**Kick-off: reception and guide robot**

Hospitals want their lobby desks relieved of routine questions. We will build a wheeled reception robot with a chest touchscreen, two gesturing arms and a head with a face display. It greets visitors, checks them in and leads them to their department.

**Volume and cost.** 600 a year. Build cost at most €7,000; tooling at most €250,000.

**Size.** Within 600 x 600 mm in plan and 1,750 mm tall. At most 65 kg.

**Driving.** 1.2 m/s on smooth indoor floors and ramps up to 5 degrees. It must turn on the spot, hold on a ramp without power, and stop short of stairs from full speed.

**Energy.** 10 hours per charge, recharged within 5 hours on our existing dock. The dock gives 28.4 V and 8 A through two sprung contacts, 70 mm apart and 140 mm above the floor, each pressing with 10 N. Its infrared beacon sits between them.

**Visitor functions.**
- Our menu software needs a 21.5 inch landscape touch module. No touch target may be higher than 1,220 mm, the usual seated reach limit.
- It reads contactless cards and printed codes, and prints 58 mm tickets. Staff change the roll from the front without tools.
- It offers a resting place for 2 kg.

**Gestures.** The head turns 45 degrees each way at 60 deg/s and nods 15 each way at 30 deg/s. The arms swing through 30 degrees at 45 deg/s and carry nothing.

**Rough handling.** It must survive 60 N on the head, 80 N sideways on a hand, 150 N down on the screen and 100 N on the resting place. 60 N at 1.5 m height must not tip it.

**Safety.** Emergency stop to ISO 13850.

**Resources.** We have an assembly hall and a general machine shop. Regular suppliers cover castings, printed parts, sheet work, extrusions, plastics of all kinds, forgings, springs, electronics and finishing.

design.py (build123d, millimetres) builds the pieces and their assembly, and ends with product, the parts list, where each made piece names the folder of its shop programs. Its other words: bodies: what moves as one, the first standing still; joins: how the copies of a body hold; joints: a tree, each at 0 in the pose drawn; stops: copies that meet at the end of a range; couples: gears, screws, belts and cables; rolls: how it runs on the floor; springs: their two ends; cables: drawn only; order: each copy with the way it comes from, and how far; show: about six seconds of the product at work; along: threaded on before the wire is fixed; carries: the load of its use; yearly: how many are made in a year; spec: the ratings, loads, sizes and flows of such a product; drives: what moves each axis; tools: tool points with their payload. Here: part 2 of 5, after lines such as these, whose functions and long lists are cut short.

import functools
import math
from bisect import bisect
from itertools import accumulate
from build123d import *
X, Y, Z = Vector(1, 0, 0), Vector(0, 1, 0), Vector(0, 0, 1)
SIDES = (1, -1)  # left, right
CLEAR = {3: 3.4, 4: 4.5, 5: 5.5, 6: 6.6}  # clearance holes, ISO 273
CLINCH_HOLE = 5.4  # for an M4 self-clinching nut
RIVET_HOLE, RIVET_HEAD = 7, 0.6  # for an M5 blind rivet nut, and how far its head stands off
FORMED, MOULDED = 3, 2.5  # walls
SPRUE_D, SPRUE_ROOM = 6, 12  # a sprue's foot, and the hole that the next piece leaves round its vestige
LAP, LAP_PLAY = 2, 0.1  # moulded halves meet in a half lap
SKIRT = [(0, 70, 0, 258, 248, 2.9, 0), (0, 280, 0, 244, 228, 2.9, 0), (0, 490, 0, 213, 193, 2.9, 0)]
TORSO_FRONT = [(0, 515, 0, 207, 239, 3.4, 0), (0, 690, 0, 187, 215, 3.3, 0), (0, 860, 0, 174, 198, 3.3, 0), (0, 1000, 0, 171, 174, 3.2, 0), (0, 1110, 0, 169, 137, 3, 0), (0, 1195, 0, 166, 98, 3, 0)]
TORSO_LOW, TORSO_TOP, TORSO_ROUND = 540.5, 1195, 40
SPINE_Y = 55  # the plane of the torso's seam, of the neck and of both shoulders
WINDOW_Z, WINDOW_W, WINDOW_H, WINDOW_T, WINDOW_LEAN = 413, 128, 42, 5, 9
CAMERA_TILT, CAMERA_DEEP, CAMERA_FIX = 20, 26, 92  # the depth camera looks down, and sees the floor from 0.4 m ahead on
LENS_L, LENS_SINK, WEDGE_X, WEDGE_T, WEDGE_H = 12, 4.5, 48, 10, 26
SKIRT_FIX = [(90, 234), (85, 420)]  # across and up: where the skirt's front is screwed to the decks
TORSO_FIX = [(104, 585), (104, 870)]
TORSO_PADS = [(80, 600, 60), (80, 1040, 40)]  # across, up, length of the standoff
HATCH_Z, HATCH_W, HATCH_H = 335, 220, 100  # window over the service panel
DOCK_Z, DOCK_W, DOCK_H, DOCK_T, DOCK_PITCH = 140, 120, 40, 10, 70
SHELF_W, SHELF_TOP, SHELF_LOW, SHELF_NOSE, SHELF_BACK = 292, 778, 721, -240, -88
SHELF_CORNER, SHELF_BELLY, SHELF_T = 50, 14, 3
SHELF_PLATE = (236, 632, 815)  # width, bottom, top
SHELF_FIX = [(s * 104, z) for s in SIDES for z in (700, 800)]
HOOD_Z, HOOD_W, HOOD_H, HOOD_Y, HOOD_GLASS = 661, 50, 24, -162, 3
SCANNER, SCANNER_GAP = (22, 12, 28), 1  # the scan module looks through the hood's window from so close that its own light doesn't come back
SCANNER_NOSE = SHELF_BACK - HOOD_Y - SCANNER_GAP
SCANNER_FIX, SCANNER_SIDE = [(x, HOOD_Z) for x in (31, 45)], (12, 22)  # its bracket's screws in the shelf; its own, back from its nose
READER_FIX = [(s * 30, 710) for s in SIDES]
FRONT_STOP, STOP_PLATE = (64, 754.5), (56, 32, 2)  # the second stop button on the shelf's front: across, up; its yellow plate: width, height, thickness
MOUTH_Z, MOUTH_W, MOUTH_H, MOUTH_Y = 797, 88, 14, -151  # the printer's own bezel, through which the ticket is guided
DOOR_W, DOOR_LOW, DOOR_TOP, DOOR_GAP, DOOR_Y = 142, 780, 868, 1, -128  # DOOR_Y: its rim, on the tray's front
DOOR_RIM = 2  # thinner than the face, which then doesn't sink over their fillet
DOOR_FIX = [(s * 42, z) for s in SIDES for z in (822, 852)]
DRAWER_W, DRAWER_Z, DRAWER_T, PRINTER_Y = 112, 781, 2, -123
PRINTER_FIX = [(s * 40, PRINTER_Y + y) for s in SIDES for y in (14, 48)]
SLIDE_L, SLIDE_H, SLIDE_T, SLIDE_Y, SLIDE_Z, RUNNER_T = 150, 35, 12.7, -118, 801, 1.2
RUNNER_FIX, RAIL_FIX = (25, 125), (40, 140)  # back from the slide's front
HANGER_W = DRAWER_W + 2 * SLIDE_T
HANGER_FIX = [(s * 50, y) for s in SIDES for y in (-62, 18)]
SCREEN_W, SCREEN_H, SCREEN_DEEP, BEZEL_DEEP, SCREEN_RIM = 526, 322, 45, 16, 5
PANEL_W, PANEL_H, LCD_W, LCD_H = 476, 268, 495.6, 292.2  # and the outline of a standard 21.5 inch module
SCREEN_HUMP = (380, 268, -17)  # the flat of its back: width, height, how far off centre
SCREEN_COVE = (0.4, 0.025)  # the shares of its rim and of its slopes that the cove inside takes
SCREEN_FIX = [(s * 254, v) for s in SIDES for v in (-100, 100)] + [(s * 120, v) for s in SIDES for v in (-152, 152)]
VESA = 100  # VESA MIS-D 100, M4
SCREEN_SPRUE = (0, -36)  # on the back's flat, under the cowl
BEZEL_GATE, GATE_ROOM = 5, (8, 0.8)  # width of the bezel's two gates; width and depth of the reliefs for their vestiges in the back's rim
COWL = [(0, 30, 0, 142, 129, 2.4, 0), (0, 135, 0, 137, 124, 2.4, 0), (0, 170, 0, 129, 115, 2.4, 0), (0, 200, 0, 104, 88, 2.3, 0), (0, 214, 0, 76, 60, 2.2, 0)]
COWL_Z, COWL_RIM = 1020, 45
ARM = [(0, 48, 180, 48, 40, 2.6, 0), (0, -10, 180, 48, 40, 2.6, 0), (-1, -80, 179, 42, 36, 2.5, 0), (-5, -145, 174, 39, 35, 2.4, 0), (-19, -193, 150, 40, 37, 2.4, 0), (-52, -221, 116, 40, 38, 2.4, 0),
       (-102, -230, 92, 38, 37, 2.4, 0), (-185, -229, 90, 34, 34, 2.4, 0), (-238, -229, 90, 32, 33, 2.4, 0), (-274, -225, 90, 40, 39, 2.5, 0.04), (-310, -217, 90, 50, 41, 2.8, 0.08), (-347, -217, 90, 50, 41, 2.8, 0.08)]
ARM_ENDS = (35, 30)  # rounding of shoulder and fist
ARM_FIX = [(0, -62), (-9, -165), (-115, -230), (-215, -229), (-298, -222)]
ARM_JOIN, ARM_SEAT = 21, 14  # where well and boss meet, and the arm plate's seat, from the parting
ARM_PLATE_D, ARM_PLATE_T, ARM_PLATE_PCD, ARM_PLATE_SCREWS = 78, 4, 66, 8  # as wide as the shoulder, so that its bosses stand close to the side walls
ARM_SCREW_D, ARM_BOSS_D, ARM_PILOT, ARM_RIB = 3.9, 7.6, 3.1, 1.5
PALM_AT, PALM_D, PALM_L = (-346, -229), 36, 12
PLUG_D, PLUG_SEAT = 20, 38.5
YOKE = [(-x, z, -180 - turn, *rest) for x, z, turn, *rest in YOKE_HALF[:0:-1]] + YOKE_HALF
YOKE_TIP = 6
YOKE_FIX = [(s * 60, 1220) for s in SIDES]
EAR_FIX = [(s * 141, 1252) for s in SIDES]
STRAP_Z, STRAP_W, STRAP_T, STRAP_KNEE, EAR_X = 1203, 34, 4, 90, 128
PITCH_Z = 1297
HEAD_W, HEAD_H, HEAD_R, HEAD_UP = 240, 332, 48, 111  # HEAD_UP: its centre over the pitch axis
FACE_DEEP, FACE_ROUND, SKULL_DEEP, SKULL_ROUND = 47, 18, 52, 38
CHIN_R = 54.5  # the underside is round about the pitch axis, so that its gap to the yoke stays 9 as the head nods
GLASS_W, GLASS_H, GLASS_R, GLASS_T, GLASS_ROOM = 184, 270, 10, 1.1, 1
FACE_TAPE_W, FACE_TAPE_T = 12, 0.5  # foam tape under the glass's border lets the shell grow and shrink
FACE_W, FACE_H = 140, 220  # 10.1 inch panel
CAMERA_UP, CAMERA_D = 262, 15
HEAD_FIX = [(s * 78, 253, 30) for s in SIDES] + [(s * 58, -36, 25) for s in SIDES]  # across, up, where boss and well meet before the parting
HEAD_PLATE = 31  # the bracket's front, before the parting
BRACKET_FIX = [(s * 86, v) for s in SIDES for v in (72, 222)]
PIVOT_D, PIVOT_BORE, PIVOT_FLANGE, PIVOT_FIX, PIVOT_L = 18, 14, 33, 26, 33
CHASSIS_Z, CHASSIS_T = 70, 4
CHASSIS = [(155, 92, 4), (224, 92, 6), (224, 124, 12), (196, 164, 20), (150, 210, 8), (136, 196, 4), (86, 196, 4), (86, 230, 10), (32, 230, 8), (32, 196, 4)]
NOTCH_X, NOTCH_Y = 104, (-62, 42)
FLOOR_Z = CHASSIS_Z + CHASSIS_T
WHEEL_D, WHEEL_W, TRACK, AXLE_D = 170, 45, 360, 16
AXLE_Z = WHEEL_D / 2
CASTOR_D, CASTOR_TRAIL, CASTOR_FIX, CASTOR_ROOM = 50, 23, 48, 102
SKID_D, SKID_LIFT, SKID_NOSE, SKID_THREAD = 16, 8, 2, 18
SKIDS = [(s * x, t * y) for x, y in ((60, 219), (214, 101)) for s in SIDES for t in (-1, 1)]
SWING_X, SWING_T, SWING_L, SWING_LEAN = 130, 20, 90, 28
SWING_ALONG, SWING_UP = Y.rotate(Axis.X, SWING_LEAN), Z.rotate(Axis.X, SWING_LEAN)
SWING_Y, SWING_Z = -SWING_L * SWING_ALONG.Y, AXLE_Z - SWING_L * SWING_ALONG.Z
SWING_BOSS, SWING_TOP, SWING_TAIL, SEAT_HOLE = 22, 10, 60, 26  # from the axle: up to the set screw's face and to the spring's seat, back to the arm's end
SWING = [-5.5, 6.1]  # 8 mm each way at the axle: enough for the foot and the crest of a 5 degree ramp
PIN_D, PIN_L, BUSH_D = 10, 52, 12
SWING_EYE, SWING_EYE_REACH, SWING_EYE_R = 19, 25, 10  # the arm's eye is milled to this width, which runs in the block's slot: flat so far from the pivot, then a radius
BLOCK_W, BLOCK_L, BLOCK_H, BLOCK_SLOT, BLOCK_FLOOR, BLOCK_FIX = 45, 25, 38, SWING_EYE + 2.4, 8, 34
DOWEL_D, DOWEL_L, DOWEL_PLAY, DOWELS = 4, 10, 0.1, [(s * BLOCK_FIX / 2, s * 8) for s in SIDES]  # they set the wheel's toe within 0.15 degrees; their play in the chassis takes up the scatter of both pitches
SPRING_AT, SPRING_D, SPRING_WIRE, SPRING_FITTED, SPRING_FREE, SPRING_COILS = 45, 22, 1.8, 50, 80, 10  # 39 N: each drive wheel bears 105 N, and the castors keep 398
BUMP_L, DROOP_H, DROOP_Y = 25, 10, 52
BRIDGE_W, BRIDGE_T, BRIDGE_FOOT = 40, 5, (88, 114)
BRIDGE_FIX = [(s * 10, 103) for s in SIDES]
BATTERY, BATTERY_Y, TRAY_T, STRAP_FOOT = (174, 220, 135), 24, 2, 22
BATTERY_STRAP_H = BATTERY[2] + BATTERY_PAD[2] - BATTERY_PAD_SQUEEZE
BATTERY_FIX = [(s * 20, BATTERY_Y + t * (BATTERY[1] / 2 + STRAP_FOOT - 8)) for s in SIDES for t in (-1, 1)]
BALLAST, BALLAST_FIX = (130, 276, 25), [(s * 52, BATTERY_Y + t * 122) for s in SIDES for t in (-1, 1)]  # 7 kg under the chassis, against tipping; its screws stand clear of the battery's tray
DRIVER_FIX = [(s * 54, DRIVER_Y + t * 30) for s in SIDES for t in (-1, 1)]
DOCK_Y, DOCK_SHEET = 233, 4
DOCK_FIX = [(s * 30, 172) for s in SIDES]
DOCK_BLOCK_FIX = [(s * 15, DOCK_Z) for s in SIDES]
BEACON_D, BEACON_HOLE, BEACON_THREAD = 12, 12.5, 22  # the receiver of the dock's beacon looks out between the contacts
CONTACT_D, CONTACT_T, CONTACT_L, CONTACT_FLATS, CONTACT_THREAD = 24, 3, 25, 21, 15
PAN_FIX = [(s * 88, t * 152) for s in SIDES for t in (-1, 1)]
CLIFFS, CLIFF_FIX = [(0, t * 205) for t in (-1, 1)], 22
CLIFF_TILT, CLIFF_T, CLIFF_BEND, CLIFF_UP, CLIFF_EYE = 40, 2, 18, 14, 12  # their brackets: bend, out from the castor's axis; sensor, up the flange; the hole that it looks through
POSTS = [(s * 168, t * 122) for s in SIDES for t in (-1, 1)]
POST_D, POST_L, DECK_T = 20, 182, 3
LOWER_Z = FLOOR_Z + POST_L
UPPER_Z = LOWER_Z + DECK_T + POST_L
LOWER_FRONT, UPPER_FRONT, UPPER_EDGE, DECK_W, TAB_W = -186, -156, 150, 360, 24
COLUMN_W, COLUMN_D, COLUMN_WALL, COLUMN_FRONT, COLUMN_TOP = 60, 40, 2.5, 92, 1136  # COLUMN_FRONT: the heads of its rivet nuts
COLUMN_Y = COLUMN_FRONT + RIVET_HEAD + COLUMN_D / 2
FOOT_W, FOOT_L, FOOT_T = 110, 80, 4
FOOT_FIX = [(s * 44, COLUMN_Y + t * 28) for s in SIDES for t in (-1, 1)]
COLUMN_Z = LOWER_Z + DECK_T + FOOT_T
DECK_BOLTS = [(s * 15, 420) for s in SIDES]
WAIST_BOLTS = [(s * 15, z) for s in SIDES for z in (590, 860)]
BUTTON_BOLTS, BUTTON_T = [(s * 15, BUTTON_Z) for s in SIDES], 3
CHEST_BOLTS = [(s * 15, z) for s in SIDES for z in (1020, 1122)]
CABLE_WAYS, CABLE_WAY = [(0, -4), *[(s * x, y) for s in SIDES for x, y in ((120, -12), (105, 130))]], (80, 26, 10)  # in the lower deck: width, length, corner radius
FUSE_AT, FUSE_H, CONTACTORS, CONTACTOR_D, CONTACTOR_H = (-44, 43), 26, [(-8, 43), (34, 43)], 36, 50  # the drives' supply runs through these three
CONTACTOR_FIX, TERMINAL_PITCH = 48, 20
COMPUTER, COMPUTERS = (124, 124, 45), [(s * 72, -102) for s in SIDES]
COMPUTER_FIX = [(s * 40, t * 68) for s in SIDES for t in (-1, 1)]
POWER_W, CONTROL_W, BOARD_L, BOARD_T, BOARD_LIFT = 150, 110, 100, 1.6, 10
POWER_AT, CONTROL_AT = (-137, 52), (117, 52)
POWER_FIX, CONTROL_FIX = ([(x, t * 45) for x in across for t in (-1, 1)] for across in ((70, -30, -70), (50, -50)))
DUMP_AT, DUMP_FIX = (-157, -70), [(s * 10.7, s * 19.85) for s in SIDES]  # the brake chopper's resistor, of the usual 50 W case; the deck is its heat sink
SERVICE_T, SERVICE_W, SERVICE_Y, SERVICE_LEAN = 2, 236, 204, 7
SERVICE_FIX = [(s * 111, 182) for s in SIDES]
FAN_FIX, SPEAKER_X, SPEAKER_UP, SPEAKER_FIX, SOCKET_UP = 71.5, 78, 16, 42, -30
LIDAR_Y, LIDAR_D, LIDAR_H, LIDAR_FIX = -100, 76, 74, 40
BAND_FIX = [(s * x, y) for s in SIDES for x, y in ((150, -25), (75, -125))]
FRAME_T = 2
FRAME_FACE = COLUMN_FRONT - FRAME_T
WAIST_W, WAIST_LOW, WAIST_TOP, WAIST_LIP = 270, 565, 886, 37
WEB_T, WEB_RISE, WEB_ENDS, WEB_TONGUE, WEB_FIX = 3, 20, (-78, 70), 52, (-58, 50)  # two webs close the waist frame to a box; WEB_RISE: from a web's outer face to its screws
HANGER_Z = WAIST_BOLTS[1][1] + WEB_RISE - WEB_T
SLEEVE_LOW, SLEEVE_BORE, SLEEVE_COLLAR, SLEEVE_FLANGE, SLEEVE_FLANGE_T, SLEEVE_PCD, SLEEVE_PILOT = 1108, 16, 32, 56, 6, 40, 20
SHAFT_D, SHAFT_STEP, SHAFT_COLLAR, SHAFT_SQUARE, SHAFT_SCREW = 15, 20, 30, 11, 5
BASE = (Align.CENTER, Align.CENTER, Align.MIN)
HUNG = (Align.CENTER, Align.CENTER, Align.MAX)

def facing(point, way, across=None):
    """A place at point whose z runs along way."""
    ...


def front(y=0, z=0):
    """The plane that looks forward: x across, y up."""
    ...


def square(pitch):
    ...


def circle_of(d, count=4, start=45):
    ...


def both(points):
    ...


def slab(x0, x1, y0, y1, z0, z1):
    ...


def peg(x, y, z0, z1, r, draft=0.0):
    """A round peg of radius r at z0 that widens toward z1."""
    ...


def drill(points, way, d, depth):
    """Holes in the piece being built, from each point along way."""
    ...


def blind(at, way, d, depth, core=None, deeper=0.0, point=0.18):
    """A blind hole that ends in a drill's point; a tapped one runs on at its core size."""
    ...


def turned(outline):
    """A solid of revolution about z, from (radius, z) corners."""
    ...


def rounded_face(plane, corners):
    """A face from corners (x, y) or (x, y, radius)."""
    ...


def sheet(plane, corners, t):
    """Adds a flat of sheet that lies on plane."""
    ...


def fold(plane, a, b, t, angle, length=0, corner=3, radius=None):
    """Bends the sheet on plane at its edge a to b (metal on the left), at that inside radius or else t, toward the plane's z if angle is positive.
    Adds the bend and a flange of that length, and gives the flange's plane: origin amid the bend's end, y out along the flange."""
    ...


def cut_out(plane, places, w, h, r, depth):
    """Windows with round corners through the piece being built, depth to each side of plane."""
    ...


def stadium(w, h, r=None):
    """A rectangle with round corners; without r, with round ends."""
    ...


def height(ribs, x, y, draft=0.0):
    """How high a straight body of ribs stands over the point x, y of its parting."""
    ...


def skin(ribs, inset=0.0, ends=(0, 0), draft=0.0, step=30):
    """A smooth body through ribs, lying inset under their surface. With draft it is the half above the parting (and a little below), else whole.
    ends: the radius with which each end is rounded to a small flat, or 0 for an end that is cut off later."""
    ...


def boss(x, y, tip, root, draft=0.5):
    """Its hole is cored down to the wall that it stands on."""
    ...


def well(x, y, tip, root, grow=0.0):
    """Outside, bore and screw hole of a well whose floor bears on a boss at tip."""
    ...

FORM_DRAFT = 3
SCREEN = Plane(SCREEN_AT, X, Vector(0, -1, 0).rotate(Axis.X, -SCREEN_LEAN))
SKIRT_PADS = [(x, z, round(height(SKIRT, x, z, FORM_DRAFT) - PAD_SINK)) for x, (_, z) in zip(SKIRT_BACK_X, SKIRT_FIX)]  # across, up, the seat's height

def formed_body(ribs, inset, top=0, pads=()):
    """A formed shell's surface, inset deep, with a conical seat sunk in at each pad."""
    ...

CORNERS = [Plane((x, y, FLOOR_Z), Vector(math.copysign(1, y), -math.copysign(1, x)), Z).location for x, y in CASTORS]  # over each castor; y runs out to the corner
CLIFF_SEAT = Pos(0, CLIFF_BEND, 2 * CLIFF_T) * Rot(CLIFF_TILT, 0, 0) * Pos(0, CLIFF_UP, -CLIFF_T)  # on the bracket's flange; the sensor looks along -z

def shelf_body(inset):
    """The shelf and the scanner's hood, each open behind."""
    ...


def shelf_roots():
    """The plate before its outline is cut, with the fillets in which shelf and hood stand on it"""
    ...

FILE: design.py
def make_shelf():
    (w, low, top), (tray, hood) = SHELF_PLATE, shelf_body(SHELF_T)
    with BuildPart() as shelf:
        with BuildSketch():
            with Locations((0, (low + top) / 2)):
                RectangleRounded(w, top - low, 12)
            with Locations((0, SHELF_TOP + 1)):  # the printer's drawer passes here
                RectangleRounded(HANGER_W + 10, top - low, 3, align=(Align.CENTER, Align.MIN), mode=Mode.SUBTRACT)
        extrude(amount=2 * SHELF_T, taper=2)
        add(shelf_roots(), mode=Mode.INTERSECT)
        add(shelf_body(0))
        split(bisect_by=Plane.XY)
        add([tray, hood.fillet(SHELF_T / 2, hood.edges().group_by(Axis.Z)[-1])], mode=Mode.SUBTRACT)
        cut_out(Plane.XY.offset(SHELF_BACK - HOOD_Y), [(0, HOOD_Z)], HOOD_W - 10, HOOD_H - 10, None, 5)
        drill([(x, z, 0) for x, z in SHELF_FIX], Z, CLEAR[4], SHELF_T)
        drill([(x, z, 0) for x, z in SCANNER_FIX + READER_FIX], Z, CLEAR[3], SHELF_T)
        drill([(*FRONT_STOP, SHELF_BACK - SHELF_NOSE + 1)], -Z, 22.3, SHELF_T + 2)
    return shelf.part


def make_scanner_bracket():
    """Its foot lies behind the shelf, and its tongue carries the scan module out into the hood."""
    t, half, heel, foot = FRAME_T, SCANNER[1] / 2, SCANNER[0] / 2 + 2 * FRAME_T, Plane((0, HOOD_Z, -FRAME_T))
    with BuildPart() as bracket:
        sheet(foot, [(heel, -half), (SCANNER_FIX[-1][0] + half, -half, 3), (SCANNER_FIX[-1][0] + half, half, 3), (heel, half)], t)
        fold(foot, (heel, half), (heel, -half), t, 90, SCANNER_NOSE - SCANNER_SIDE[0] + half - t)
        drill([(x, z, 0) for x, z in SCANNER_FIX], -Z, 3, t)
        drill([(SCANNER[0] / 2, HOOD_Z, SCANNER_NOSE - z) for z in SCANNER_SIDE], X, CLEAR[3], t)
    return bracket.part


# ======== The printer's drawer


@functools.cache
def door_body(inset):
    """Its face lies in the torso's skin; z runs forward from its rim."""
    rim = inset * DOOR_RIM / MOULDED
    with BuildPart() as body:
        with BuildSketch():
            with Locations((0, (DOOR_LOW + DOOR_TOP) / 2)):
                RectangleRounded(DOOR_W - 2 * rim, DOOR_TOP - DOOR_LOW - 2 * rim, 4 - rim)
        extrude(amount=40, taper=1)
        add(Pos(0, 0, DOOR_Y - SPINE_Y) * formed_body(TORSO_FRONT, inset, TORSO_ROUND), mode=Mode.INTERSECT)
    return body.part.solid()


def make_paper_door():
    """Face and rim meet inside in a fillet of half the wall"""
    room = door_body(MOULDED)
    with BuildPart() as door:
        add(door_body(0))
        add(room.fillet(MOULDED / 2, room.faces().sort_by(Axis.Z)[-1].edges()), mode=Mode.SUBTRACT)
        add([boss(x, z, 0, 30, 1) & door_body(MOULDED / 2) for x, z in DOOR_FIX])
        cut_out(Plane.XY, [(0, MOUTH_Z)], MOUTH_W + 1, MOUTH_H + 1, 5.5, 40)
    return door.part


def make_printer_tray():
    t, floor, side = DRAWER_T, Plane.XY.offset(DRAWER_Z), DRAWER_W / 2
    half, nose, ahead, behind = side - 2 * t, DOOR_Y + 2 * t, SLIDE_Y + 4, SLIDE_Y + SLIDE_L
    with BuildPart() as tray:
        left = [(half, nose), (half, nose + 4), (half - 3, nose + 4), (half - 3, ahead), (half, ahead), (half, behind)]  # with a relief between the bends
        sheet(floor, left + [(-x, y) for x, y in left[::-1]], t)
        fold(floor, (-half, nose), (half, nose), t, 90, DOOR_TOP - DRAWER_Z - 10)
        for s in SIDES:
            fold(floor, *[(s * half, y) for y in (ahead, behind)][::s], t, 90, SLIDE_Z - DRAWER_Z + 8)
            drill([(s * side, SLIDE_Y + y, SLIDE_Z) for y in RUNNER_FIX], -X * s, CLINCH_HOLE, t)
        cut_out(front(DOOR_Y), [(0, MOUTH_Z)], MOUTH_W + 2, MOUTH_H + 2, 6, t)
        drill([(x, DOOR_Y, z) for x, z in DOOR_FIX], Y, CLEAR[3], t)
        drill([(x, y, DRAWER_Z) for x, y in PRINTER_FIX], Z, CLEAR[3], t)
        cut_out(floor, [(0, -20)], 70, 70, 10, t)
    return tray.part


def make_drawer_hanger():
    """It hangs under the upper waist web, and carries a slide inside each leg."""
    t, half, ends = FRAME_T, HANGER_W / 2 - FRAME_T, (SLIDE_Y, SLIDE_Y + SLIDE_L)
    top = Plane.XY.offset(HANGER_Z - t)
    with BuildPart() as hanger:
        sheet(top, [(-half, ends[0]), (half, ends[0]), (half, ends[1]), (-half, ends[1])], t)
        for s in SIDES:
            fold(top, *[(s * half, y) for y in ends][::s], t, -90, HANGER_Z - 2 * t - SLIDE_Z + SLIDE_H / 2)
            drill([(s * HANGER_W / 2, SLIDE_Y + y, SLIDE_Z) for y in RAIL_FIX], X * s, CLEAR[4], t)
        drill([(x, y, HANGER_Z) for x, y in HANGER_FIX], -Z, CLINCH_HOLE, t)
    return hanger.part


# ======== Chest screen


def bezel_body(inset):
    with BuildPart() as body:
        with BuildSketch(Plane.XY.offset(-BEZEL_DEEP)):
            RectangleRounded(SCREEN_W - 2 * inset, SCREEN_H - 2 * inset, 6 - inset)
        extrude(amount=BEZEL_DEEP - inset, taper=1.5)
        fillet(body.edges().group_by(Axis.Z)[-1], 3 - inset)
    return body.part.solid()


def make_screen_bezel():
    with BuildPart() as bezel:
        add(bezel_body(0))
        add(bezel_body(MOULDED), mode=Mode.SUBTRACT)
        cut_out(Plane.XY, [(0, 0)], PANEL_W + 2, PANEL_H + 2, 1.5, 4)
        add([boss(x, y, -BEZEL_DEEP, -1) for x, y in SCREEN_FIX])
    return bezel.part


def screen_back_levels(inset):
    """Rim, crease and flat: depth, how far off centre, width, height, corner radius."""
    w, h, off = SCREEN_HUMP
    rim = -BEZEL_DEEP - SCREEN_RIM
    levels = [(-BEZEL_DEEP, 0, SCREEN_W, SCREEN_H, 6), (rim + 0.7 * inset, 0, SCREEN_W - 0.4, SCREEN_H - 0.4, 6), (inset - SCREEN_DEEP, off, w + inset, h, 30)]
    return [(z, y, a - 2 * inset, b - 2 * inset, r - inset) for z, y, a, b, r in levels]


def screen_loft(levels, ruled=True):
    return Solid.make_loft([Pos(0, y, z) * stadium(*size).outer_wire() for z, y, *size in levels], ruled)


def screen_back_body(inset):
    return screen_loft(screen_back_levels(inset))


def screen_back_room():
    """A cove blends the rim into the slopes, and a fillet the slopes into the flat."""
    rim, crease, flat = screen_back_levels(MOULDED)
    mix = lambda a, b, part: [p + (q - p) * part for p, q in zip(a, b)]
    start, end = (mix(crease, level, part) for level, part in zip((rim, flat), SCREEN_COVE))
    with BuildPart() as room:
        add(screen_loft([end, flat]))
        fillet(room.faces().sort_by(Axis.Z)[0].edges(), MOULDED / 2)
        add([screen_loft([start, mix(crease, mix(start, end, 0.5), 0.5), end], ruled=False), screen_loft([rim, start])])
    return room.part.solid()


def screen_wells():
    return [well(x, y, -BEZEL_DEEP, -SCREEN_DEEP) for x, y in SCREEN_FIX]


def make_screen_back():
    with BuildPart() as cover:
        add(screen_back_body(0))
        add(screen_back_room().cut(*[outside for outside, _, _ in screen_wells()]), mode=Mode.SUBTRACT)
        add([tool for _, *tools in screen_wells() for tool in tools], mode=Mode.SUBTRACT)
        drill([(x, y, -SCREEN_DEEP) for x, y in square(VESA)], Z, CLEAR[4], MOULDED)
        drill([(0, 0, -SCREEN_DEEP)], Z, 36, MOULDED)  # for the display's plug
        with Locations(*both([(SCREEN_W / 2, 0, -BEZEL_DEEP)])):
            Box(4 * MOULDED, *GATE_ROOM, align=HUNG, mode=Mode.SUBTRACT)
    return cover.part


def cowl_body(inset):
    """y runs forward; the cowl's flat lies on the screen's back."""
    flat = Plane(Pos(0, 0, -COWL_Z) * Rot(0, 0, 180) * SCREEN.offset(-SCREEN_DEEP - inset).location)
    return skin(COWL, inset, (0, 10), step=12).split(flat, keep=Keep.BOTTOM)


def make_chest_cowl():
    """Flat and wall meet inside in a fillet of half the wall"""
    to_cowl = Pos(0, 0, -COWL_Z) * Rot(0, 0, 180) * SCREEN.offset(-SCREEN_DEEP - MOULDED / 2).location
    room = cowl_body(MOULDED)
    flat = room.faces().filter_by(Plane(to_cowl))[0]
    with BuildPart() as cowl:
        add(cowl_body(0))
        add(slab(-200, 200, COWL_RIM, 300, -200, 200), mode=Mode.INTERSECT)
        add(room.fillet(MOULDED / 2, flat.edges()), mode=Mode.SUBTRACT)
        drill([(to_cowl * Pos(x, y)).position + Y * 10 for x, y in square(VESA)], -Y, 7.5, 20)
        drill([to_cowl.position + Y * 20], -Y, 40, 40)
        drill([(to_cowl * Pos(*SCREEN_SPRUE)).position + Y * 10], -Y, SPRUE_ROOM, 20)
    return cowl.part


# ======== Arms: x backward, y up from the shoulder, z out of the parting

MOULD_DRAFT = 1.5


@functools.cache
def arm_body(inset):
    return skin(ARM, inset, ARM_ENDS, MOULD_DRAFT, step=14)


def parting_face(body):
    """A body's section at z = 0."""
    return body.split(Plane.XY).faces().filter_by(Plane.XY).sort_by(Axis.Z)[0]


def half_shell(body, inside=(), tongue=None):
    """Adds half a moulded shell over z = 0, with the bosses that stand in it. The inner half of its rim is a rebate, or else a tongue that stops short of those openings."""
    hollow = body(0).split(Plane.XY) - body(MOULDED)
    add(hollow)
    if tongue is None:
        add(Solid.extrude(parting_face(body(MOULDED / 2)), Z * (LAP + 2 * LAP_PLAY)), mode=Mode.SUBTRACT)
    else:
        rim = hollow.faces().filter_by(Plane.XY).sort_by(Axis.Z)[0] & parting_face(body(MOULDED / 2 + LAP_PLAY))
        gaps = [slab(b.min.X - 1, b.max.X + 1, b.min.Y - 1, b.max.Y + 1, -LAP, 0) for b in (opening.bounding_box() for opening in tongue)]
        add([solid for face in rim.faces() for solid in (Solid.extrude(face, -Z * LAP) - gaps).solids()])
    if inside:
        room = body(MOULDED / 2).fuse(slab(-600, 600, -600, 1500, -80, 1))
        add([solid for part in inside for solid in (part & room).solids()])


def arm_wells():
    return [well(x, y, -ARM_JOIN, 45) for x, y in ARM_FIX]


def palm_cone(r, z0, z1):
    """Of radius r at z = 0, with a degree of draft."""
    return peg(0, 0, z0, z1, r - z0 * math.tan(math.radians(1)), -1)


def palm_hole():
    return facing((*PALM_AT, 0), -X) * palm_cone(PALM_D / 2, -15, 15)


@functools.cache
def arm_outer():
    with BuildPart() as shell:
        half_shell(arm_body, [boss(x, y, ARM_JOIN, 45) for x, y in ARM_FIX] + [peg(0, 0, PLUG_SEAT - 2, 45, PLUG_D / 2 + 4, 1)])
        add([peg(0, 0, PLUG_SEAT, 45, PLUG_D / 2 + 2.3, 3), peg(0, 0, 30, 45, PLUG_D / 2), palm_hole()], mode=Mode.SUBTRACT)
    return shell.part


ARM_PLATE_FIX = circle_of(ARM_PLATE_PCD, ARM_PLATE_SCREWS, 180 / ARM_PLATE_SCREWS)


def arm_seat():
    """The bosses for the arm plate, joined by a ring and each braced to the shoulder's wall."""
    r, top = ARM_PLATE_PCD / 2, ARM_SEAT + 0.5
    with BuildPart() as seat:
        add(peg(0, 0, top, 45, r + ARM_RIB / 2, 0.6) - peg(0, 0, top, 45, r - ARM_RIB / 2, -0.6))
        with BuildSketch(Plane.XY.offset(top)):
            with PolarLocations(r, ARM_PLATE_SCREWS, 180 / ARM_PLATE_SCREWS):
                Rectangle(80, ARM_RIB, align=(Align.MIN, Align.CENTER))
        extrude(amount=45 - top, taper=-0.6)
        add([peg(x, y, ARM_SEAT, 45, ARM_BOSS_D / 2, 0.5) for x, y in ARM_PLATE_FIX])
        add([peg(x, y, ARM_SEAT, 45, ARM_PILOT / 2, -0.3) for x, y in ARM_PLATE_FIX], mode=Mode.SUBTRACT)
    return seat.part.solid()


@functools.cache
def arm_inner():
    seat = arm_seat()
    with BuildPart() as shell:
        half_shell(arm_body, [outside for outside, _, _ in arm_wells()] + [seat], [palm_hole()])
        add([tool for _, *tools in arm_wells() for tool in tools], mode=Mode.SUBTRACT)
        add([peg(0, 0, 30, 45, SHAFT_D / 2 + 0.5), palm_hole()], mode=Mode.SUBTRACT)
    return shell.part


def make_left_arm_outer():
    return arm_outer()


def make_left_arm_inner():
    return mirror(arm_inner(), Plane.XY)


def make_right_arm_outer():
    return mirror(arm_outer(), Plane.XY)


def make_right_arm_inner():
    return arm_inner()


def palm_body(inset):
    """A dished cap in the fist; z runs forward to its rim."""
    with BuildPart() as body:
        add(palm_cone(PALM_D / 2 - 0.03 - inset, -PALM_L - inset, -inset))
        with Locations((0, 0, 15.5)):
            Sphere(20 + inset, rotation=(90, 0, 0), mode=Mode.SUBTRACT)
    return body.part.solid()


def make_palm_cup():
    with BuildPart() as cup:
        add(palm_body(0))
        add(palm_body(2), mode=Mode.SUBTRACT)
    return cup.part


# ======== Yoke covers: x across, y up, z out of the parting


@functools.cache
def yoke_body(inset):
    return skin(YOKE, inset, (YOKE_TIP, YOKE_TIP), MOULD_DRAFT, step=9)


TAB_FACE = STRAP_W / 2 + 2 * STRAP_T  # the yoke bracket's tabs lie between the covers' bosses and wells


def yoke_openings(left):
    """For the neck's flange, the pitch shaft (on the robot's left) and the hollow pivot."""
    return [Solid.make_cylinder(SLEEVE_FLANGE / 2 + 1, 14, Plane((0, STRAP_Z - 12, 0), z_dir=Y)),
            *(Solid.make_cylinder(d / 2 + 0.6, 14, Plane((s * (EAR_X - 12), PITCH_Z, 0), z_dir=X * s)) for s, d in ((left, SHAFT_D), (-left, PIVOT_D)))]


def yoke_wells():
    return [well(x, y, STRAP_T - TAB_FACE, 45) for x, y in YOKE_FIX] + [well(x, y, -8, 45) for x, y in EAR_FIX]


def make_yoke_front():
    seats = [(x, y, TAB_FACE) for x, y in YOKE_FIX] + [(x, y, 8) for x, y in EAR_FIX]
    with BuildPart() as cover:
        half_shell(yoke_body, [boss(x, y, z, 45) for x, y, z in seats])
        add(yoke_openings(1), mode=Mode.SUBTRACT)
    return cover.part


def make_yoke_back():
    with BuildPart() as cover:
        half_shell(yoke_body, [outside for outside, _, _ in yoke_wells()], yoke_openings(-1))
        add([tool for _, *tools in yoke_wells() for tool in tools] + yoke_openings(-1), mode=Mode.SUBTRACT)
    return cover.part


# ======== Head: x across, y up from the pitch axis, z out of the parting


def head_body(deep, edge, inset):
    with BuildPart() as body:
        with BuildSketch():
            with Locations((0, HEAD_UP)):
                RectangleRounded(HEAD_W - 2 * inset, HEAD_H - 2 * inset, HEAD_R - inset)
        extrude(amount=deep - inset, taper=MOULD_DRAFT)
        fillet(body.edges().group_by(Axis.Z)[-1], edge - inset)
        with BuildSketch(Plane.YZ):
            with Locations((HEAD_H / 2, 0)):
                SlotCenterToCenter(HEAD_H, 2 * (CHIN_R - inset))
        extrude(amount=HEAD_W, both=True, mode=Mode.INTERSECT)
    return body.part.solid()


def face_body(inset):
    return head_body(FACE_DEEP, FACE_ROUND, inset)


def skull_body(inset):
    return head_body(SKULL_DEEP, SKULL_ROUND, inset)


def head_openings(left):
    return [Solid.make_cylinder(d / 2 + 0.6, 14, Plane((s * (HEAD_W / 2 - 7), 0, 0), z_dir=X * s)) for s, d in ((left, SHAFT_D), (-left, PIVOT_D))]


def head_wells():
    return [well(x, y, -z, SKULL_DEEP + 1) for x, y, z in HEAD_FIX]


GLASS_RECESS = (GLASS_W + 2 * GLASS_ROOM, GLASS_H + 2 * GLASS_ROOM, GLASS_R + GLASS_ROOM, GLASS_T + FACE_TAPE_T)  # width, height, corner, depth


def glass_ledge():
    """The wall steps inward behind the recess, and so keeps its thickness."""
    w, h, r, deep = GLASS_RECESS
    with BuildPart() as ledge:
        with BuildSketch(Plane.XY.offset(FACE_DEEP - deep - MOULDED)):
            with Locations((0, HEAD_UP)):
                RectangleRounded(w + 1, h + 1, r + 0.5)
        extrude(amount=MOULDED, taper=-45)
    return ledge.part


def make_head_front():
    seats, ledge = HEAD_FIX + [(x, y, HEAD_PLATE) for x, y in BRACKET_FIX], glass_ledge()
    with BuildPart() as shell:
        half_shell(face_body, [ledge] + [boss(x, y, z, FACE_DEEP) for x, y, z in seats])
        add(head_openings(1), mode=Mode.SUBTRACT)
        cut_out(Plane.XY.offset(FACE_DEEP), [(0, HEAD_UP)], *GLASS_RECESS)
        cut_out(Plane.XY.offset(FACE_DEEP), [(0, HEAD_UP)], FACE_W + 16, FACE_H + 22, GLASS_ROOM, 5)
        drill([(0, CAMERA_UP, FACE_DEEP)], -Z, CAMERA_D + 0.6, 12)
        drill([(s * 32, CAMERA_UP - 3, FACE_DEEP) for s in SIDES], -Z, 2, 6)  # microphones
    return shell.part


def make_head_back():
    with BuildPart() as shell:
        half_shell(skull_body, [outside for outside, _, _ in head_wells()], head_openings(-1))
        add([tool for _, *tools in head_wells() for tool in tools] + head_openings(-1), mode=Mode.SUBTRACT)
    return shell.part


# ======== Base


def make_chassis_plate():
    (x, _, r), (ahead, behind) = CHASSIS[0], NOTCH_Y
    notch = [(x, ahead, r), (NOTCH_X, ahead, r), (NOTCH_X, behind, r), (x, behind, r)]  # room for a wheel's brake, its swing arm and the axle's nut
    left = [(a, -b, r) for a, b, r in CHASSIS[::-1]] + notch + CHASSIS
    with BuildPart() as plate:
        sheet(Plane.XY, left + [(-a, b, r) for a, b, r in left[::-1]], CHASSIS_T)
        for points, d in ((BATTERY_FIX + DOCK_FIX + DRIVER_FIX + PAN_FIX, 4), (CASTOR_SCREWS + CLIFF_SCREWS + BRIDGE_SCREWS + POSTS + BLOCK_SCREWS + SKIDS + BALLAST_FIX, CLEAR[6]), (BLOCK_DOWELS, DOWEL_D + DOWEL_PLAY)):
            drill([(x, y, 0) for x, y in points], Z, d, CHASSIS_T)
    return plate.part


# Each castor's inner two screws hold a cliff sensor's bracket as well
CASTOR_SCREWS, CLIFF_SCREWS = ([tuple((corner * Pos(s * CASTOR_FIX / 2, t * CASTOR_FIX / 2)).position)[:2] for corner in CORNERS for s in SIDES] for t in (1, -1))
BRIDGE_SCREWS = [(s * SWING_X + x, y) for s in SIDES for x, y in BRIDGE_FIX]
BLOCK_SCREWS = [(s * SWING_X + t * BLOCK_FIX / 2, SWING_Y) for s in SIDES for t in SIDES]
BLOCK_DOWELS = [(s * SWING_X + x, SWING_Y - y) for s in SIDES for x, y in DOWELS]
SWINGS = [Plane((s * SWING_X, 0, AXLE_Z), SWING_ALONG, X) for s in SIDES]
SPRING_TOP = SWING_TOP + SPRING_FITTED
AXLE_FLAT = AXLE_D / 2 - 1


SKID_L = CHASSIS_Z - SKID_LIFT


def make_skid():
    """It hangs under the chassis; z runs down."""
    with BuildPart() as skid:
        Cylinder(SKID_D / 2, SKID_L, align=BASE)
        chamfer(skid.edges().filter_by(GeomType.CIRCLE).sort_by(Axis.Z)[-1], SKID_NOSE)
        blind((0, 0, 0), Z, 6, SKID_THREAD, 5, 3)
    return skid.part


def make_cliff_bracket():
    t, half, fix = CLIFF_T, CLIFF_FIX / 2 + 5, CASTOR_FIX / 2
    left = [(fix + 8, -fix - 8, 4), (fix + 8, 8 - fix, 4), (half, 8 - fix, 4), (half, CLIFF_BEND)]
    with BuildPart() as bracket:
        sheet(Plane.XY, left + [(-x, *rest) for x, *rest in left[::-1]], t)
        fold(Plane.XY, (half, CLIFF_BEND), (-half, CLIFF_BEND), t, CLIFF_TILT, CLIFF_UP + 10)
        drill([(s * fix, -fix, 0) for s in SIDES], Z, CLEAR[6], t)
        seat = Plane(CLIFF_SEAT)
        drill([seat.origin], -seat.z_dir, CLIFF_EYE, t)
        drill([seat.from_local_coords((s * CLIFF_FIX / 2, 0, 0)) for s in SIDES], -seat.z_dir, CLEAR[3], t)
    return bracket.part


def make_pivot_block():
    """It hangs under the chassis; z runs down."""
    with BuildPart() as block:
        Box(BLOCK_W, BLOCK_L, BLOCK_H, align=BASE)
        with Locations((0, 0, BLOCK_FLOOR)):
            Box(BLOCK_SLOT, BLOCK_L, BLOCK_H, align=BASE, mode=Mode.SUBTRACT)
        drill([(-BLOCK_W / 2, 0, CHASSIS_Z - SWING_Z)], X, PIN_D, BLOCK_W)
        for s in SIDES:
            blind((s * BLOCK_FIX / 2, 0, 0), Z, 6, 14, 5, 3)
        for x, y in DOWELS:
            blind((x, y, 0), Z, DOWEL_D - PIN_GRIP, DOWEL_L - CHASSIS_T, DOWEL_D - 0.2, 1)
    return block.part


def pin_outline():
    """(radius, z): a groove for a DIN 6799 clip outside each cheek."""
    r, end, cheek = PIN_D / 2 - 0.015, PIN_L / 2, BLOCK_W / 2 + 0.1
    half = [(r, cheek), (4, cheek), (4, cheek + 1.05), (r, cheek + 1.05), (r, end - 0.5), (r - 0.5, end)]
    return [(0, -end), *[(a, -z) for a, z in half[::-1]], *half, (0, end)]


def make_pivot_pin():
    with BuildPart() as pin:
        add(turned(pin_outline()))
    return pin.part


def swing_blank():
    """x runs back along the arm from the wheel's axle, y up; z is the axle's direction. At full droop the heel lies flat on its buffer."""
    slope, eye = math.radians(SWING_LEAN + SWING[0]), -SWING_L - 10
    heel = lambda x: (x, (FLOOR_Z + DROOP_H - SWING_Z - (SWING_L + x) * math.sin(slope)) / math.cos(slope))
    with BuildPart() as blank:
        sheet(Plane.XY.offset(-SWING_T / 2), [(eye, -9.5, 9), (14, -20, 16), (*heel(29), 6), (*heel(SWING_TAIL), 4), (SWING_TAIL, SWING_TOP, 3), (26, SWING_TOP, 8), (14, SWING_BOSS, 8),
                                              (-14, SWING_BOSS, 12), (21 - SWING_L, 6, 30), (eye, 13, 8)], SWING_T)
    return blank.part


def make_swing_arm():
    with BuildPart() as arm:
        add(swing_blank())
        cut_out(Plane.XZ, [(-SWING_L, s * (SWING_EYE / 2 + SWING_EYE_R)) for s in SIDES], 2 * (SWING_EYE_REACH + SWING_EYE_R), 2 * SWING_EYE_R, SWING_EYE_R, SWING_BOSS)
        drill([(0, 0, -SWING_T / 2)], Z, AXLE_D, SWING_T)
        drill([(-SWING_L, 0, -SWING_T / 2)], Z, BUSH_D, SWING_T)
        drill([(0, SWING_BOSS, 0)], -Y, 8, SWING_BOSS)  # set screw on the axle's flat
        drill([(SPRING_AT, SWING_TOP, 0)], -Y, 10, SEAT_HOLE)  # this screw's head centres the spring
    return arm.part


def make_wheel_spring():
    with BuildPart() as spring:
        Cylinder(SPRING_D / 2, SPRING_FITTED, align=BASE)
        Cylinder(SPRING_D / 2 - SPRING_WIRE, SPRING_FITTED, align=BASE, mode=Mode.SUBTRACT)
    return spring.part


def make_spring_bracket():
    """Its wall leans forward with the spring."""
    t, half, (heel, toe), seat = BRIDGE_T, BRIDGE_W / 2, BRIDGE_FOOT, Z * (AXLE_Z - FLOOR_Z) + SWING_ALONG * SPRING_AT + SWING_UP * SPRING_TOP
    with BuildPart() as bracket:
        sheet(Plane.XY, [(-half, heel), (half, heel), (half, toe, 3), (-half, toe, 3)], t)
        wall = fold(Plane.XY, (-half, heel), (half, heel), t, 90 - SWING_LEAN)
        tall, reach = (seat - wall.origin).dot(SWING_UP) - t, (wall.origin - seat).dot(SWING_ALONG) - t
        sheet(wall, [(-half, 0), (half, 0), (half, tall), (-half, tall)], t)
        fold(wall, (half, tall), (-half, tall), t, -90, reach + 15)
        drill([(x, y, 0) for x, y in BRIDGE_FIX], Z, CLEAR[6], t)
        drill([seat], SWING_UP, 4, t)
    return bracket.part


def make_ballast():
    """It hangs under the chassis; the battery strap's screws end over its four plain holes."""
    with BuildPart() as ballast:
        Box(*BALLAST, align=HUNG)
        for x, y in BALLAST_FIX:
            blind((x, y - BATTERY_Y, 0), -Z, 6, 14, 5, 3)
        drill([(x, y - BATTERY_Y, 0) for x, y in BATTERY_FIX], -Z, 8, BALLAST[2])
    return ballast.part


def make_battery_tray():
    t, half, length, tail = TRAY_T, BATTERY[0] / 2 + 0.5 - TRAY_T, BATTERY[1] / 2, BATTERY[1] / 2 + STRAP_FOOT
    with BuildPart() as tray:
        quarter = [(32, tail, 3), (32, length, 2), (half - 6, length), (half - 6, length - 12), (half, length - 12)]
        right = [(x, -y, *r) for x, y, *r in quarter] + quarter[::-1]
        sheet(Plane.XY, right + [(-x, -y, *r) for x, y, *r in right], t)
        for s in SIDES:
            fold(Plane.XY, (s * half, s * (12 - length)), (s * half, s * (length - 12)), t, 90, 14)
        drill([(x, y - BATTERY_Y, 0) for x, y in BATTERY_FIX], Z, CLEAR[4], t)
        cut_out(Plane.XY, [(0, 0)], 120, 170, 10, 5)
    return tray.part

def make_battery_strap():
    t, half, span, tall = TRAY_T, 32, BATTERY[1] / 2 + 0.5 - TRAY_T, BATTERY_STRAP_H
    top = Plane.XY.offset(tall)
    with BuildPart() as strap:
        sheet(top, [(-half, -span), (half, -span), (half, span), (-half, span)], t)
        for s in SIDES:
            leg = fold(top, (s * half, s * span), (-s * half, s * span), t, -90, tall - 3 * t, 0)
            fold(leg, (half, tall - 3 * t), (-half, tall - 3 * t), t, 90, STRAP_FOOT - 2 * t - 0.5)
        drill([(x, y - BATTERY_Y, 0) for x, y in BATTERY_FIX], Z, CLEAR[4], t)
    return strap.part


def make_dock_bracket():
    t, heel, half = DOCK_SHEET, DOCK_Y - 2 * DOCK_SHEET, 22
    with BuildPart() as bracket:
        sheet(Plane.XY, [(-42, 158, 4), (42, 158, 4), (42, 188, 4), (half, heel - 10), (half, heel), (-half, heel), (-half, heel - 10), (-42, 188, 4)], t)
        fold(Plane.XY, (half, heel), (-half, heel), t, 90, DOCK_Z - FLOOR_Z + 10)
        drill([(x, y, 0) for x, y in DOCK_FIX], Z, CLEAR[4], t)
        drill([(x, DOCK_Y, z - FLOOR_Z) for x, z in DOCK_BLOCK_FIX], -Y, 4, t)
        drill([(0, DOCK_Y, DOCK_Z - FLOOR_Z)], -Y, BEACON_HOLE, t)
    return bracket.part


def make_contact_block():
    with BuildPart() as block:
        with BuildSketch():
            RectangleRounded(DOCK_W, DOCK_H, 8)
        extrude(amount=DOCK_T)
        drill([(s * DOCK_PITCH / 2, 0, 0) for s in SIDES], Z, CLEAR[6], DOCK_T)
        drill([(x, 0, 0) for x, _ in DOCK_BLOCK_FIX], Z, CLEAR[4], DOCK_T)
        drill([(0, 0, 0)], Z, BEACON_HOLE, DOCK_T)
    return block.part


def make_dock_contact():
    """A spanner holds it by the flats of its head."""
    r = CONTACT_D / 2
    with BuildPart() as contact:
        add(turned([(0, -CONTACT_L), (2.3, -CONTACT_L), (3, 0.7 - CONTACT_L), (3, 0), (r, 0), (r, CONTACT_T - 1), (r - 1, CONTACT_T), (0, CONTACT_T)]))
        with PolarLocations(CONTACT_FLATS / 2 + 2, 2):
            Box(4, CONTACT_D, CONTACT_T, align=BASE, mode=Mode.SUBTRACT)
    return contact.part


# ======== Decks and column

POST_THREAD = 16


def make_post():
    with BuildPart() as post:
        Cylinder(POST_D / 2, POST_L, align=BASE)
        chamfer(post.edges().filter_by(GeomType.CIRCLE), 0.5)
        blind((0, 0, 0), Z, 6, POST_THREAD, 5, 3)
        blind((0, 0, POST_L), -Z, 6, POST_THREAD, 5, 3)
    return post.part


def deck_tabs(x, edge, reach, half=TAB_W / 2):
    """Corners of a tab that stands out from a deck's edge, in the outline's direction."""
    s = math.copysign(1, -edge)
    return [(x - s * half, edge), (x - s * half, reach), (x + s * half, reach), (x + s * half, edge)]


def deck_ears(level, k, ahead):
    """Folds the k-th deck's four tabs down: the skirt's bosses meet the front pair, its seats the back pair."""
    (boss_x, _), (x, z, seat) = SKIRT_FIX[k], SKIRT_PADS[k]
    behind = seat - FORMED - 2 * DECK_T
    for s in SIDES:
        fold(Plane.XY, (s * boss_x - TAB_W / 2, ahead), (s * boss_x + TAB_W / 2, ahead), DECK_T, -90, level - z + 7)
        fold(Plane.XY, (s * x + TAB_W / 2, behind), (s * x - TAB_W / 2, behind), DECK_T, -90, level - z + 7)
        drill([(s * boss_x, ahead, z - level)], -Y, CLEAR[4], 2 * DECK_T)
        drill([(s * x, behind, z - level)], Y, CLINCH_HOLE, 2 * DECK_T)


COMPUTER_SCREWS = [(x + a, y + b) for x, y in COMPUTERS for a, b in COMPUTER_FIX]
BOARD_SCREWS = [(x + a, y + b) for (x, y), points in ((POWER_AT, POWER_FIX), (CONTROL_AT, CONTROL_FIX)) for a, b in points]
DUMP_SCREWS = [(DUMP_AT[0] + a, DUMP_AT[1] + b) for a, b in DUMP_FIX]
CONTACTOR_SCREWS = [(x, y + s * CONTACTOR_FIX / 2) for x, y in (FUSE_AT, *CONTACTORS) for s in SIDES]


def make_lower_deck():
    (boss_x, _), (x, _, seat) = SKIRT_FIX[0], SKIRT_PADS[0]
    half, nose, tail, behind = DECK_W / 2, LOWER_FRONT + 6, SERVICE_Y, seat - FORMED - 2 * DECK_T
    out, (fore, aft) = POWER_AT[0] - POWER_W / 2 - 2, (POWER_AT[1] + s * (BOARD_L / 2 + 2) for s in (-1, 1))
    ear = [(-half, aft, 4), (out, aft, 6), (out, fore, 6), (-half, fore, 4)]  # under the power board's outer end
    with BuildPart() as deck:
        sheet(Plane.XY, [(-half, nose, 55), *deck_tabs(-boss_x, nose, LOWER_FRONT), *deck_tabs(boss_x, nose, LOWER_FRONT), (half, nose, 55),
                         (half, tail, 60), *deck_tabs(x, tail, behind), *deck_tabs(-x, tail, behind), (-half, tail, 60), *ear], DECK_T)
        deck_ears(LOWER_Z, 0, LOWER_FRONT)
        for points, d in ((POSTS + FOOT_FIX, CLEAR[6]), (COMPUTER_SCREWS + SERVICE_FIX + CONTACTOR_SCREWS, CLINCH_HOLE), (BOARD_SCREWS + DUMP_SCREWS, 3)):
            drill([(a, b, 0) for a, b in points], Z, d, DECK_T)
        cut_out(Plane.XY, CABLE_WAYS, *CABLE_WAY, 5)
        cut_out(Plane.XY, COMPUTERS, 90, 90, 10, 5)  # air under the computers
        for at, w in ((POWER_AT, POWER_W), (CONTROL_AT, CONTROL_W)):  # and under the boards
            cut_out(Plane.XY, [at], w - 40, 50, 10, 5)
    return deck.part


WINDOW = Plane((0, -round(height(SKIRT, 0, WINDOW_Z, FORM_DRAFT)) - 1, WINDOW_Z), X, (-Y).rotate(Axis.X, -WINDOW_LEAN))
CAMERA_LOOK = (-Y).rotate(Axis.X, CAMERA_TILT)
CAMERA_SEAT = Plane(WINDOW.offset(-LENS_SINK).origin - CAMERA_LOOK * (LENS_L + CAMERA_DEEP), X, CAMERA_LOOK)
CAMERA_SCREWS = [CAMERA_SEAT.from_local_coords((s * CAMERA_FIX / 2, 0, -DECK_T)) for s in SIDES]


def make_upper_deck():
    (boss_x, _), (x, _, seat) = SKIRT_FIX[1], SKIRT_PADS[1]
    half, edge, behind, tilt, tab = DECK_W / 2, UPPER_EDGE, seat - FORMED - 2 * DECK_T, math.radians(CAMERA_TILT), CAMERA_FIX / 2 + 8
    nose = CAMERA_SEAT.origin.Y + (2 * DECK_T - (UPPER_Z - DECK_T - CAMERA_SEAT.origin.Z) * math.sin(tilt)) / math.cos(tilt)
    collar, driver = COLUMN_FRONT - 2 * DECK_T, [(p.X, p.Y + (UPPER_Z + DECK_T / 2 - p.Z) / math.tan(tilt)) for p in CAMERA_SCREWS]
    with BuildPart() as deck:
        sheet(Plane.XY, [(-half, -edge, 30), *deck_tabs(-boss_x, -edge, UPPER_FRONT), *deck_tabs(0, -edge, nose, tab), *deck_tabs(boss_x, -edge, UPPER_FRONT), (half, -edge, 30),
                         (half, edge, 30), *deck_tabs(x, edge, behind), *deck_tabs(-x, edge, behind), (-half, edge, 30)], DECK_T)
        add(Solid.extrude(rounded_face(Plane.XY, [(-83, 40, 6), (-25, 40, 3), (-25, collar), (25, collar), (25, 40, 3), (83, 40, 6), (83, 136, 6), (-83, 136, 6)]), Z * DECK_T), mode=Mode.SUBTRACT)
        fold(Plane.XY, (25, collar), (-25, collar), DECK_T, -90, 30)  # bolted to the column
        fold(Plane.XY, (-tab, nose), (tab, nose), DECK_T, -90 - CAMERA_TILT, 28)  # carries the depth camera
        deck_ears(UPPER_Z, 1, UPPER_FRONT)
        for points, d in ((POSTS, CLEAR[6]), (BAND_FIX, CLINCH_HOLE), ([(a, LIDAR_Y + b) for a, b in square(LIDAR_FIX)], CLEAR[3])):
            drill([(a, b, 0) for a, b in points], Z, d, DECK_T)
        drill([(a, COLUMN_FRONT, z - UPPER_Z) for a, z in DECK_BOLTS], -Y, CLEAR[5], DECK_T)
        drill([p - Z * UPPER_Z for p in CAMERA_SCREWS], CAMERA_LOOK, CLEAR[3], DECK_T)
        cut_out(Plane.XY, driver, 8, 34, 3, DECK_T)  # a driver reaches the camera's screws
        cut_out(Plane.XY, [(0, -18)], 130, 56, 10, 5)
    return deck.part


def make_window_wedge():
    """Two of them carry the window on the camera's face; x runs up that face, y along the camera's view."""
    slant, half = math.radians(CAMERA_TILT + WINDOW_LEAN), WEDGE_H / 2
    middle = LENS_L - (WINDOW_T - LENS_SINK) / math.cos(slant)
    with BuildPart() as wedge:
        sheet(Plane.XY, [(-half, 0), (half, 0), *[(x, middle - x * math.tan(slant)) for x in (half, -half)]], WEDGE_T)
    return wedge.part


COLUMN_HOLES = [([(x, -COLUMN_D / 2, z - COLUMN_Z) for x, z in DECK_BOLTS + WAIST_BOLTS + CHEST_BOLTS], Y), ([(x, COLUMN_D / 2, z - COLUMN_Z) for x, z in BUTTON_BOLTS], -Y)]


def make_column():
    with BuildPart() as column:
        with BuildSketch():
            RectangleRounded(COLUMN_W, COLUMN_D, 2 * COLUMN_WALL)
            RectangleRounded(COLUMN_W - 2 * COLUMN_WALL, COLUMN_D - 2 * COLUMN_WALL, COLUMN_WALL, mode=Mode.SUBTRACT)
        extrude(amount=COLUMN_TOP - COLUMN_Z)
        for points, way in COLUMN_HOLES:
            drill(points, way, RIVET_HOLE, COLUMN_WALL)
    return column.part


def make_column_foot():
    with BuildPart() as foot:
        with BuildSketch():
            RectangleRounded(FOOT_W, FOOT_L, 8)
            Circle(10, mode=Mode.SUBTRACT)  # drains the column in the paint line
        extrude(amount=FOOT_T)
        drill([(x, y - COLUMN_Y, 0) for x, y in FOOT_FIX], Z, CLEAR[6], FOOT_T)
    return foot.part


def service_plane():
    """The service panel's outer face, at the fan's centre: x across, y up, z out of the robot."""
    way = Y.rotate(Axis.X, SERVICE_LEAN)
    start = Vector(0, SERVICE_Y, LOWER_Z + DECK_T + 2 * SERVICE_T) + way * 2 * SERVICE_T
    return Plane(start + Z.rotate(Axis.X, SERVICE_LEAN) * (HATCH_Z - start.Z), -X, way)


SERVICE = service_plane()
SPEAKER_SCREWS = [(s * SPEAKER_X + a, SPEAKER_UP + b) for s in SIDES for a, b in square(SPEAKER_FIX)]


def make_service_panel():
    t, half, face = SERVICE_T, SERVICE_W / 2, Plane(Pos(0, 0, -LOWER_Z - DECK_T) * SERVICE.location)
    with BuildPart() as panel:
        sheet(Plane.XY, [(-half, 174, 3), (half, 174, 3), (half, SERVICE_Y), (-half, SERVICE_Y)], t)
        fold(Plane.XY, (half, SERVICE_Y), (-half, SERVICE_Y), t, 90 + SERVICE_LEAN, 128)
        drill([(x, y, 0) for x, y in SERVICE_FIX], Z, CLEAR[4], t)
        for up in range(-32, 33, 8):  # the fan's grille
            cut_out(face, [(0, up)], 2 * round(math.sqrt(38 ** 2 - (abs(up) + 2) ** 2)), 5, None, 4)
        for up in range(-15, 16, 6):  # the speakers'
            cut_out(face, [(s * SPEAKER_X, SPEAKER_UP + up) for s in SIDES], 2 * round(math.sqrt(22 ** 2 - (abs(up) + 1.5) ** 2)), 3, None, 4)
        for points, d in ((square(FAN_FIX), CLEAR[4]), (SPEAKER_SCREWS, CLEAR[3]), ([(SPEAKER_X, SOCKET_UP)], 16.2), ([(-SPEAKER_X, SOCKET_UP)], 19.2)):
            drill([face.from_local_coords((a, b, 0)) for a, b in points], -face.z_dir, d, t)
    return panel.part


def board(width, holes):
    with BuildPart() as card:
        with BuildSketch():
            RectangleRounded(width, BOARD_L, 3)
            with Locations(*holes):
                Circle(1.6, mode=Mode.SUBTRACT)
        extrude(amount=BOARD_T)
    return card.part


def make_power_board():
    return board(POWER_W, POWER_FIX)


def make_controller_board():
    return board(CONTROL_W, CONTROL_FIX)


# ======== Waist and chest: y = 0 is the column's front face


WEB_SCREWS = [(s * (WAIST_W / 2 - FRAME_T), y, z) for _, z in WAIST_BOLTS[:2] for s in SIDES for y in WEB_FIX]


def make_waist_frame():
    t, half, wall = FRAME_T, WAIST_W / 2 - 2 * FRAME_T, front()
    tall, leg, nose = (WAIST_TOP - WAIST_LOW) / 2, COLUMN_FRONT - SHELF_BACK - 4 * FRAME_T, SHELF_BACK - COLUMN_FRONT
    with BuildPart() as frame:
        sheet(wall, [(-half, WAIST_LOW), (half, WAIST_LOW), (half, WAIST_TOP), (-half, WAIST_TOP)], t)
        for s in SIDES:
            ends = [(s * half, WAIST_LOW), (s * half, WAIST_TOP)][::s]
            side = fold(wall, *ends, t, 90, leg, 0)
            fold(side, (tall, leg), (-tall, leg), t, 90, WAIST_LIP)
            cut_out(side, [(a, leg / 2) for a in (-64, 64)], 90, leg - 50, 14, 4)
            drill([(s * WAIST_W / 2, y - COLUMN_FRONT, z) for x, y, z in WEB_SCREWS if x > 0], -X * s, CLEAR[4], t)
        cut_out(wall, both([(80, 727)]), 60, 170, 14, 4)
        drill([(x, 0, z) for x, z in WAIST_BOLTS], -Y, CLEAR[5], t)
        drill([(x, 0, z) for x, z, _ in both(TORSO_PADS[:1])], -Y, CLINCH_HOLE, t)
        drill([(x, 0, z) for x, z in both(TORSO_FIX)], -Y, 14, t)  # a driver reaches the bosses' screws
        drill([(x, nose, z) for x, z in both(TORSO_FIX)], Y, CLEAR[4], t)
        drill([(x, nose, z) for x, z in SHELF_FIX], Y, CLINCH_HOLE, t)
    return frame.part


def make_waist_web():
    """Its flanges are screwed to both legs, and its tongue goes under the column's screws. The cables rise behind it."""
    t, (ahead, behind), side, tongue = WEB_T, WEB_ENDS, WAIST_W / 2 - FRAME_T, WEB_TONGUE / 2
    half, heel, flange = side - 2 * t, FRAME_FACE - 2 * t, WEB_RISE + 4
    with BuildPart() as web:
        sheet(Plane.XY, [(-half, ahead), (half, ahead), (half, behind), (tongue, behind, 4), (tongue, heel), (-tongue, heel), (-tongue, behind, 4), (-half, behind)], t)
        fold(Plane.XY, (tongue, heel), (-tongue, heel), t, 90, flange)
        for s in SIDES:
            fold(Plane.XY, *[(s * half, y) for y in WEB_ENDS][::s], t, 90, flange)
            drill([(s * side, y, WEB_RISE) for y in WEB_FIX], -X * s, CLINCH_HOLE, t)
        drill([(x, FRAME_FACE, WEB_RISE) for x, _ in WAIST_BOLTS[::2]], -Y, CLEAR[5], t)
        drill([(x, y, 0) for x, y in HANGER_FIX], Z, CLEAR[4], t)
        cut_out(Plane.XY, [(0, -15)], 70, 86, 20, t)
        cut_out(Plane.XY, both([(88, -4)]), 44, 100, 20, t)
    return web.part


def make_stop_plate():
    """It shows yellow on both sides of the front stop button."""
    w, h, t = STOP_PLATE
    with BuildPart() as plate:
        add(Solid.extrude(stadium(w, h, 6), Z * t))
        drill([(0, 0, 0)], Z, 22.3, t)
    return plate.part
